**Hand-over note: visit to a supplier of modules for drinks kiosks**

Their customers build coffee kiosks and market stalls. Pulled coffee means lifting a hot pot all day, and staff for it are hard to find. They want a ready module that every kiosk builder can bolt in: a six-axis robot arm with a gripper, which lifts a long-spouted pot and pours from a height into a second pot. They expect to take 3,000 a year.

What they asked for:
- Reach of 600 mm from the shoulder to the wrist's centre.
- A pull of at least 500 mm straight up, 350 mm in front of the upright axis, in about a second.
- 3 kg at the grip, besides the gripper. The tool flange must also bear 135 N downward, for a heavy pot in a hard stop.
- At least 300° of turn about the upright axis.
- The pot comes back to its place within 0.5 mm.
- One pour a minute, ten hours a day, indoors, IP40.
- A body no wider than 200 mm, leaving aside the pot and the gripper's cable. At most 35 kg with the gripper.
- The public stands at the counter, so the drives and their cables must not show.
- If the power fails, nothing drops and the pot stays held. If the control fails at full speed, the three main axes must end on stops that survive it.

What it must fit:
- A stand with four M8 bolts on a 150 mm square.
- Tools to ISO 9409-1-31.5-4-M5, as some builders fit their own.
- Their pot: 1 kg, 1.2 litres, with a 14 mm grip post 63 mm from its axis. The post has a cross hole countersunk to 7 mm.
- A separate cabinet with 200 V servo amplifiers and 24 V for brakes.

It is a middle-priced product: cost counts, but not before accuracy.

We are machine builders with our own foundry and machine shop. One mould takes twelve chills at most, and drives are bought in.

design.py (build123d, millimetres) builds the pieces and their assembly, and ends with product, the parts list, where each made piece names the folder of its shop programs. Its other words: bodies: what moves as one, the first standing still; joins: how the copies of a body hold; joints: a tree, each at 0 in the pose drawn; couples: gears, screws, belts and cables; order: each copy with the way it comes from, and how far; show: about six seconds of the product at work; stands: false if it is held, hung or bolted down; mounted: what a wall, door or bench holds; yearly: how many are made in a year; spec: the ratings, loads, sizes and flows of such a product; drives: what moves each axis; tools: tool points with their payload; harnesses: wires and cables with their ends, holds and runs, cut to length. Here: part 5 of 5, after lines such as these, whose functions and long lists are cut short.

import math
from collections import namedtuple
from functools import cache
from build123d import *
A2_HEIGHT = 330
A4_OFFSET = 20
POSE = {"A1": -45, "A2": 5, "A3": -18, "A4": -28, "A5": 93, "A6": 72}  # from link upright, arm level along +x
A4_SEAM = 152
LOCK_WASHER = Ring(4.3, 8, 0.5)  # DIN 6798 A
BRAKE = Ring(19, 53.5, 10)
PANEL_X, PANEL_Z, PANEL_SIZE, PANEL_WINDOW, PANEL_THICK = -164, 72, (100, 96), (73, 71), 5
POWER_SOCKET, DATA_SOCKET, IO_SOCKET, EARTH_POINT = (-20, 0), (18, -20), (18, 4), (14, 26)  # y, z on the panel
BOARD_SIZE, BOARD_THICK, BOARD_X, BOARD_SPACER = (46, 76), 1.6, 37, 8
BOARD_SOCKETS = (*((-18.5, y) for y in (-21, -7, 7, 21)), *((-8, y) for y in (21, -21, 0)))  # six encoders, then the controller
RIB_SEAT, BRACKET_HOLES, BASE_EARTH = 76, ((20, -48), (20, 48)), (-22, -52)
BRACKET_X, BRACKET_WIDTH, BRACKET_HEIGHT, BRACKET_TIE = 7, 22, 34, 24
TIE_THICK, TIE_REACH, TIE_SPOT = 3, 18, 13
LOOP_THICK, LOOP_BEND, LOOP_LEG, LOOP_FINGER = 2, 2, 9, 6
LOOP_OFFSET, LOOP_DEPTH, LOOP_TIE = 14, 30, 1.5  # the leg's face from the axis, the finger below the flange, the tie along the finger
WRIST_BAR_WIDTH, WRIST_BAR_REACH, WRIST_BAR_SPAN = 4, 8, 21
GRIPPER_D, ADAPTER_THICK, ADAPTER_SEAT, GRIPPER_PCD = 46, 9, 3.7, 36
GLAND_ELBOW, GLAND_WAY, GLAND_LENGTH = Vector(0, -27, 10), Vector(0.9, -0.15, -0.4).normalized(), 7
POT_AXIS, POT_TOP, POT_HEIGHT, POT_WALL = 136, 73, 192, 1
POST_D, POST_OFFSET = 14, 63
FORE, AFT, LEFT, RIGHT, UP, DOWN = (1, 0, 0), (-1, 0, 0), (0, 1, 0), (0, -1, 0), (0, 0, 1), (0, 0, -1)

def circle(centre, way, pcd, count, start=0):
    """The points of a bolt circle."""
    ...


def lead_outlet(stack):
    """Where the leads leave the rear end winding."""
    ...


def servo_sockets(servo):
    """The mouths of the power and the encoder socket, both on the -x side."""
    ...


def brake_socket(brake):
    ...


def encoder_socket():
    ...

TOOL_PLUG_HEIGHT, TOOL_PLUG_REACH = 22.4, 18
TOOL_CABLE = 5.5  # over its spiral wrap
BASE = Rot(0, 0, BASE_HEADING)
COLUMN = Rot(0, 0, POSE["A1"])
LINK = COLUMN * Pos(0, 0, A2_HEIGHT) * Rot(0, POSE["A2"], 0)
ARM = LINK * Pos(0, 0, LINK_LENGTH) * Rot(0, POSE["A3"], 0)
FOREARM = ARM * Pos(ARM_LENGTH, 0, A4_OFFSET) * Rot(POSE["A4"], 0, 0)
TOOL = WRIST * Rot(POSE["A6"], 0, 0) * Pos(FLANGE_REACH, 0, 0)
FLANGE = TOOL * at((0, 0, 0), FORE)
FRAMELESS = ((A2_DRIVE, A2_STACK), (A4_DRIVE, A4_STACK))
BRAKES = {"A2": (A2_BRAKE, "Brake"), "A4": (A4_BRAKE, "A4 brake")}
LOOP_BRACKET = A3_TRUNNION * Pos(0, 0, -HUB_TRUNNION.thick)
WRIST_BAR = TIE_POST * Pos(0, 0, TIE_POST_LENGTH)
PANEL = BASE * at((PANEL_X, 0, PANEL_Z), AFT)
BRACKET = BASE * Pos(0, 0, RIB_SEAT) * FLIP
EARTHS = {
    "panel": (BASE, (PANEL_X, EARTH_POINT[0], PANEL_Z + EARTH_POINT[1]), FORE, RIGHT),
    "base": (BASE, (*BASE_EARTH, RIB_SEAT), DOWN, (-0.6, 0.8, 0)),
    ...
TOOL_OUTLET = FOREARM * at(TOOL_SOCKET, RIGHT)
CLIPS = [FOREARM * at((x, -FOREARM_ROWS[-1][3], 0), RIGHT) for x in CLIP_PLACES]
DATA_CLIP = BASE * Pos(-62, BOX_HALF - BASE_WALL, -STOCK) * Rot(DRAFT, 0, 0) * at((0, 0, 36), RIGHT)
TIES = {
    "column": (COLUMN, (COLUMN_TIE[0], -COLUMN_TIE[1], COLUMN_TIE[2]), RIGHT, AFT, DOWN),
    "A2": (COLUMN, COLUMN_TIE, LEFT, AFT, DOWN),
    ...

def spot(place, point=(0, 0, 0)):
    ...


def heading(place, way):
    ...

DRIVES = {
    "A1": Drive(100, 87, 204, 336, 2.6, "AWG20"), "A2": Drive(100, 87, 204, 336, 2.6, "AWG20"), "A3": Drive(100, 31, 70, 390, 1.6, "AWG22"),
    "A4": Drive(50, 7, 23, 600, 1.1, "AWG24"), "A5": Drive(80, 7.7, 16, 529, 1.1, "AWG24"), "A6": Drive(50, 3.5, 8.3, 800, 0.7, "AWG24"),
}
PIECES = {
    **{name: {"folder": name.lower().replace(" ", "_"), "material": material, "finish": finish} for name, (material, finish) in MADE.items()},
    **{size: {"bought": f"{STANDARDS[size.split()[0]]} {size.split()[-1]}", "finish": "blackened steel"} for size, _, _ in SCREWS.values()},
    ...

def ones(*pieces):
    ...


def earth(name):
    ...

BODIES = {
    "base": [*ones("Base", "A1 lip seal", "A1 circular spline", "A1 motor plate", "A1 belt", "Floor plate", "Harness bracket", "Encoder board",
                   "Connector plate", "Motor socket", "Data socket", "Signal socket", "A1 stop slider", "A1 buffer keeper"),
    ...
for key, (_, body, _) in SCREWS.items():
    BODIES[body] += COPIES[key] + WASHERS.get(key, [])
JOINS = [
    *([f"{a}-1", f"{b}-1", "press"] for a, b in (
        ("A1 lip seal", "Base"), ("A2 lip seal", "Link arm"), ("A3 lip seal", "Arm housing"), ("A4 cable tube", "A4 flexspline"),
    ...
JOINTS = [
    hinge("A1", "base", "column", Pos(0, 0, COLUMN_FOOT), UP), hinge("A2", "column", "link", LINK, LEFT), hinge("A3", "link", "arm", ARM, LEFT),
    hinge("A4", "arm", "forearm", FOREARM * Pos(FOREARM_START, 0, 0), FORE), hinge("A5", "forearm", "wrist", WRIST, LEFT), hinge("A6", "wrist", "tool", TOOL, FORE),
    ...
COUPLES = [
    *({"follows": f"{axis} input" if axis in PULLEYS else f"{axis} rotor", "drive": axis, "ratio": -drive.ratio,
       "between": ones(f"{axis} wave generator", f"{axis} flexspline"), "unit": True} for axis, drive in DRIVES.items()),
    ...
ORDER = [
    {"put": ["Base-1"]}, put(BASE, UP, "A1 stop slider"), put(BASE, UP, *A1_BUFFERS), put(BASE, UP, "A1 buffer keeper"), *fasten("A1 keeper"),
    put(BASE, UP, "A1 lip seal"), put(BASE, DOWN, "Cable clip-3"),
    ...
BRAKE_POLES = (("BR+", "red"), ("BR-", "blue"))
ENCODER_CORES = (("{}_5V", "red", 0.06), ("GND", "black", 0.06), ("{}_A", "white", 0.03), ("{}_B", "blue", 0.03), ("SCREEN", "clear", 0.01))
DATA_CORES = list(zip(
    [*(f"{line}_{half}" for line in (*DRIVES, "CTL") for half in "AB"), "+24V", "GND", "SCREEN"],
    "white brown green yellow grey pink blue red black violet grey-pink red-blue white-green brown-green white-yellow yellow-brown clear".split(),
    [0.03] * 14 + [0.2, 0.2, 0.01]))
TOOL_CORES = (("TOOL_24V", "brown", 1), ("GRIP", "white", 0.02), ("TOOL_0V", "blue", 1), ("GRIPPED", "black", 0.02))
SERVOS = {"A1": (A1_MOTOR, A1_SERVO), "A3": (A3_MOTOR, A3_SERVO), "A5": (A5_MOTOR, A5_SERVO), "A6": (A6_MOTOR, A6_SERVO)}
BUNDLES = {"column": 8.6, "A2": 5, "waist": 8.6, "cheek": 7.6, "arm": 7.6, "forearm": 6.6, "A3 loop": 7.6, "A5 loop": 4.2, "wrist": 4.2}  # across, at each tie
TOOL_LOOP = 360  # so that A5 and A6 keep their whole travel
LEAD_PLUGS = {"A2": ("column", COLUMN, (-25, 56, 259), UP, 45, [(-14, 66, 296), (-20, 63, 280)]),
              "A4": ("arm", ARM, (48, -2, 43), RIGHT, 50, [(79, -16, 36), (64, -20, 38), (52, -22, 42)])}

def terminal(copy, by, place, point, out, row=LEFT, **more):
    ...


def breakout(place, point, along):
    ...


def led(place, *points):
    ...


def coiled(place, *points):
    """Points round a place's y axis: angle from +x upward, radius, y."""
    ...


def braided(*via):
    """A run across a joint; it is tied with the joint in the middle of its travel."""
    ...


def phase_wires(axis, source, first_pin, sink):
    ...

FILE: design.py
# Crimp contacts go into the larger housings after the harness is threaded.
ENDS = {
    "power": terminal("Connector plate-1", "heavy-duty 40", PANEL, (*POWER_SOCKET[::-1], PANEL_THICK - 8), DOWN, drawn="Motor socket-1", fitted_in_place=True),
    "io": terminal("Connector plate-1", "M12 4", PANEL, (*IO_SOCKET[::-1], PANEL_THICK - 7), DOWN, drawn="Signal socket-1", fitted_in_place=True),
    **{f"{name} earth": terminal(earth(name)[1], "ring M4", link, Vector(seat) + Vector(way) * LOCK_WASHER.width, out, way, mm2=2.5 if link is BASE else 1.5)
       for name, (link, seat, way, out) in EARTHS.items()},
    "tool": terminal("Forearm-1", "M8 4", TOOL_OUTLET, (0, 0, -6), DOWN, drawn="Tool socket-1", fitted_in_place=True),
    **{f"{axis} board": {"board": "Encoder board-1", "ref": f"J{k + 1}", "keyed": "numbered sleeves, and tails cut to their sockets"} for k, axis in enumerate(DRIVES)},
}
for axis, (place, servo) in SERVOS.items():
    ENDS[f"{axis} motor"] = terminal(f"{axis} brake-1", "Micro-Fit 2x3", place, servo_sockets(servo)[0], AFT, fitted_in_place=True)
    ENDS[f"{axis} encoder"] = terminal(f"{axis} encoder-1", "JST GH 5", place, servo_sockets(servo)[1], AFT)
LEADS = []
for n, (axis, (place, stack)) in enumerate(zip(LEAD_PLUGS, FRAMELESS), 1):
    (body, link, point, way, length, points), outlet, (brake, piece) = LEAD_PLUGS[axis], place * lead_outlet(stack), BRAKES[axis]
    plug = {"by": "Micro-Fit 2x2", "body": body, "at": spot(link, point), "row": heading(link, FORE if way[1] else LEFT), "fitted_in_place": True}
    winding = terminal(f"{axis} stator-1", "lead", outlet, (0, 0, 0), UP, pins=dict(zip("1234", led(outlet, *circle((0, 0, 0), UP, 2, 4)))))
    LEADS += [{"name": f"{axis} leads", "after": f"{axis} stator-1", "runs": [{"via": ["winding", length, *led(link, *points), "plug"], "cover": "sleeve"}],
               "ends": {"winding": winding, "plug": plug | {"out": heading(link, way), "mates": f"Arm.{axis} motor"}},
               "wires": phase_wires(axis, "winding", 0, "plug")}]
    ENDS[f"{axis} motor"] = plug | {"out": heading(link, -Vector(way)), "mates": f"{axis} leads.plug"}
    ENDS[f"{axis} brake"] = terminal(f"{piece} magnet-1", "JST GH 2", place * Pos(0, 0, stack.brake) * brake_socket(brake), (0, 0, 0), FORE)
    ENDS[f"{axis} encoder"] = terminal(f"Encoder head-{n}", "JST GH 5", place * Pos(0, 0, stack.brake + BRAKE.width) * encoder_socket(), (0, 0, 0), FORE)

HOLDS = {
    "panel": breakout(BASE, (-128, -38, 48), (1, -0.4, -0.6)),
    "A1": breakout(BASE, (-48, -40, 24), (1, 0.3, 0)),
    "bracket": breakout(BASE, (BRACKET_X - 5.2, 0, RIB_SEAT - BRACKET_TIE), UP) | {"tie": "Harness bracket-1"},
    "A3 loop": breakout(LOOP_BRACKET, (LOOP_OFFSET + LOOP_THICK + BUNDLES["A3 loop"] / 2, LOOP_TIE, LOOP_DEPTH), LEFT) | {"tie": "Loop bracket-1"},
    "wrist": breakout(WRIST_BAR, (1, WRIST_BAR_SPAN, LOOP_THICK + BUNDLES["wrist"] / 2), FORE) | {"tie": "Wrist tie bar-1"},
}
for k, (name, (link, seat, way, arm, finger)) in enumerate(TIES.items(), 1):
    lift = -BUNDLES[name] / 2 if name == "arm" else TIE_THICK + BUNDLES[name] / 2  # in the arm it hangs under the bar, on the line of A4
    HOLDS[name] = breakout(link, Vector(seat) + Vector(arm) * TIE_REACH + Vector(finger) * TIE_SPOT + Vector(way) * lift, finger) | {"tie": f"Tie bar-{k}"}
RUNS = [
    ["power", 48, "panel"], ["io", 80, *led(BASE, (-140, 0, 70)), "panel"], ["panel earth", 85, *led(BASE, (-145, -18, 88)), "panel"],
    ["panel", 90, *led(BASE, (-85, -42, 26)), "A1"], ["A1", 60, "A1 motor"], ["A1", 55, "A1 encoder"],
    ["A1", 70, *led(BASE, (-30, -32, 45)), "base earth"], ["A1", 90, *led(BASE, (-12, -14, 22)), "bracket"],
    *(["bracket", length, *led(BRACKET, ((BOARD_X + x) / 2, y / 2, BRACKET_HEIGHT + 8)), f"{axis} board"]
      for axis, length, (x, y) in zip(DRIVES, (70, 80, 80, 55, 60, 60), BOARD_SOCKETS)),
    braided("bracket", 255, *led(COLUMN, (0, 5, 140), (0, 5, 222), (0, 32, 246)), "A2"),
    ["A2", 70, *led(COLUMN, (-6, 60, 245), (-18, 55, 237)), "A2 motor"], ["A2", 65, *led(COLUMN, (16, 72, 287), (29, 75, 297)), "A2 brake"],
    ["A2", 65, *led(COLUMN, (8, 75, 287), (20, 79, 302)), "A2 encoder"],
    braided("bracket", 260, *led(COLUMN, (0, -3, 140), (0, -3, 222), (0, -32, 246)), "column"),
    ["column", 55, *led(COLUMN, (-13, -57, 256)), "column earth"],
    braided("column", 215, *led(COLUMN, (0, -67, 305), (0, -42, A2_HEIGHT)), *led(LINK, (0, -21, 25), (-8, -19, 70)), "waist"),
    ["waist", 39, "A3 motor"], ["waist", 41, "A3 encoder"],
    ["waist", 130, *led(LINK, (-23, -38, 150), (-23, -60, 168), (-15, -64, 195)), "cheek"],
    ["cheek", 60, *led(LINK, (6, -61, 199)), "link earth"],
    braided("cheek", 150, *led(LINK, (-12, -66, 258), (-11, -58, 282), (-7, -42, 298), (2, -28, 305), (13, -21, 302)), "A3 loop"),
    braided("A3 loop", 230, *coiled(ARM, (-80, 24, -22), (-125, 29, -25), (-170, 26, -26), (135, 18, -25), (70, 15, -22), (10, 19, -16), (-45, 23, -11),
                                    (-100, 22, -6), (-160, 20, -3), (125, 21, -1)), "arm"),
    ["arm", 75, *led(ARM, (34, 6, 26), (40, 22, 36), (46, 22, 43)), "A4 motor"], ["arm", 80, *led(ARM, (40, 6, 27), (61, 23, 38)), "A4 brake"],
    ["arm", 80, *led(ARM, (36, 5, 28), (54, 22, 42)), "A4 encoder"], ["arm", 55, *led(ARM, (46, 3, 17)), "arm earth"],
    braided("arm", 230, *led(ARM, (60, 0, A4_OFFSET), (A4_SEAM, 0, A4_OFFSET)), *led(FOREARM, (-131, -22, 4), (-114, -44, 0)), "forearm"),
    ["forearm", 95, *led(FOREARM, (-120, -42, -8), (-132, -20, -14)), "A5 motor"], ["forearm", 90, *led(FOREARM, (-114, -42, -8), (-123, -29, -9)), "A5 encoder"],
    ["forearm", 130, *led(FOREARM, (-84, -45, -13), (-97, -42, -26), (-118, -20, -26), (-140, -13, -10)), "tool"], ["forearm", 40, "forearm earth"],
    ["forearm", 62, "A5 loop"],
    braided("A5 loop", 220, *coiled(FOREARM, (-135, 29, -43), (-90, 22, -43), (-45, 20, -43), (0, 21, -43), (45, 20, -43), (90, 23, -44), (140, 32, -45), (180, 36, -46),
                                    (215, 28, -47), (265, 18, -47)), "wrist"),
    ["wrist", 30, "A6 motor"], ["wrist", 34, "A6 encoder"],
]
# Pins 39 and 40 make first. The castings have an earth wire of their own, from screw to screw.
EARTH_CHAIN = list(EARTHS)[1:]
WIRES = [["PE", "power.39", "panel earth.1", "AWG16 green-yellow", 0.1], ["PE", "power.40", "base earth.1", "AWG16 green-yellow", 0.1],
         *(["PE", f"{a} earth.1", f"{b} earth.1", "AWG20 green-yellow PTFE flex", 0.1] for a, b in zip(EARTH_CHAIN, EARTH_CHAIN[1:]))]
for n, axis in enumerate(DRIVES):
    WIRES += phase_wires(axis, "power", 6 * n, f"{axis} motor")
    WIRES += [[f"{axis}_{net}", f"power.{6 * n + 4 + k}", f"{axis} motor.{4 + k}" if axis in SERVOS else f"{axis} brake.{k}", f"AWG26 {colour} PTFE flex", 0.3]
              for k, (net, colour) in enumerate(BRAKE_POLES, 1)]
CABLES = [
    *({"kind": "4x0.05 screened twisted robot cable", "d": 1.8, "from": f"{axis} board", "to": f"{axis} encoder",
       "cores": [[net.format(axis), str(k), str(k), colour, amps] for k, (net, colour, amps) in enumerate(ENCODER_CORES, 1)]} for axis in DRIVES),
    {"kind": "4x0.14 screened robot cable", "d": 2.4, "from": "io", "to": "tool",
     "cores": [[net, str(k), str(k), colour, amps] for k, (net, colour, amps) in enumerate(TOOL_CORES, 1)]},
]
HARNESSES = [
    *LEADS,
    {"name": "Arm", "after": "@flange", "ends": ENDS, "holds": HOLDS, "runs": RUNS, "wires": WIRES, "cables": CABLES},
    {"name": "Data", "after": "@panel",
     "ends": {"board": {"board": "Encoder board-1", "ref": "J7"},
              "data": terminal("Connector plate-1", "M12 17", PANEL, (*DATA_SOCKET[::-1], PANEL_THICK - 7), DOWN, drawn="Data socket-1")},
     "holds": {"clip": breakout(DATA_CLIP, (0, 0, 1.6 + TOOL_CABLE / 2), FORE) | {"by": "Cable clip-3"}},
     "runs": [["data", 107, "clip", 130, *led(BASE, (-28, 42, 22), (6, 18, 18)), "board"]],
     "cables": [{"kind": "16x0.08 screened twisted-pair cable", "d": 5.4, "from": "board", "to": "data",
                 "cores": [[net, str(k), str(k), colour, amps] for k, (net, colour, amps) in enumerate(DATA_CORES, 1)]}]},
    {"name": "Tool", "after": "Tool plug-1",
     "ends": {"plug": terminal("Tool socket-1", "M8 4", TOOL_OUTLET, (TOOL_PLUG_REACH, 0, TOOL_PLUG_HEIGHT), FORE, drawn="Tool plug-1"),
              "gripper": terminal("Gripper body-1", "mould", FLANGE * Pos(0, 0, ADAPTER_THICK), GLAND_ELBOW + GLAND_WAY * GLAND_LENGTH, GLAND_WAY, UP)},
     "holds": {f"clip {k}": breakout(place, (0, 0, 1.6 + TOOL_CABLE / 2), FORE) | {"by": f"Cable clip-{k}"} for k, place in enumerate(CLIPS, 1)},
     "runs": [{"via": ["plug", 24, "clip 1", 52, "clip 2", TOOL_LOOP, *led(FOREARM, (-14, -66, -9), (36, -80, -38), (78, -86, -74)),
                       *led(TOOL, (18, 72, 100), (12, 62, 76), (5, 40, 45)), "gripper"], "cover": "spiral"}],
     "cables": [{"kind": "4x0.14 robot cable", "d": 3.7, "from": "plug", "to": "gripper",
                 "cores": [[net, str(k), str(k), colour, amps] for k, (net, colour, amps) in enumerate(TOOL_CORES, 1)]}]},
]

SHOW = (
    ((-45, 3, 5, -29, 75, 82), 0.9),
    ((-41, 10, -43, -31, 112, 65), 1.3),
    ((-75, -5, 20, 0, -15, 0), 1.2),
    ((-150, 25, 25, 0, -50, 0), 1.2),
    (tuple(POSE.values()), 1.6),
)
product = {
    "name": "Six-axis coffee-pulling robot arm",
    "yearly": 3000,
    "pieces": PIECES,
    "bodies": BODIES,
    "joins": JOINS,
    "joints": JOINTS,
    "couples": COUPLES,
    "drives": [*({"joint": axis, "by": ones(f"{axis} stator", f"{axis} rotor"), "rated": d.rated, "peak": d.peak, "speed": d.speed, "brake": True} for axis, d in DRIVES.items()),
               {"joint": "left jaw", "by": ones("Gripper body", "Gripper pinion"), "rated": 140, "peak": 140, "speed": 50, "brake": True}],
    # The rated payload, taken at the grip and on top of the gripper's own mass.
    "tools": [{"on": "Tool flange-1", "at": spot(TOOL, (POT_AXIS - POST_OFFSET, 0, 0)), "payload_kg": 3}],
    "harnesses": HARNESSES,
    "order": ORDER,
    "show": [{"move": {axis: angle - POSE[axis] for axis, angle in zip(POSE, angles)}, "seconds": seconds} for angles, seconds in SHOW],
    "stands": False,
    "mounted": ["Base-1"],
    # The arm's 27 kg and an estimated 0.4 kg of gripper; the pot is its load.
    "spec": {"grams": 27400, "ip": 40, "mates": [["Tool flange-1", "PCD 31.5"], ["Base-1", "holes 150"]],
             "loads": [{"on": "Tool flange-1", "newtons": 135, "way": DOWN, "at": spot(FLANGE)}]},  # the largest payload, 4.6 kg, at 3 g
}
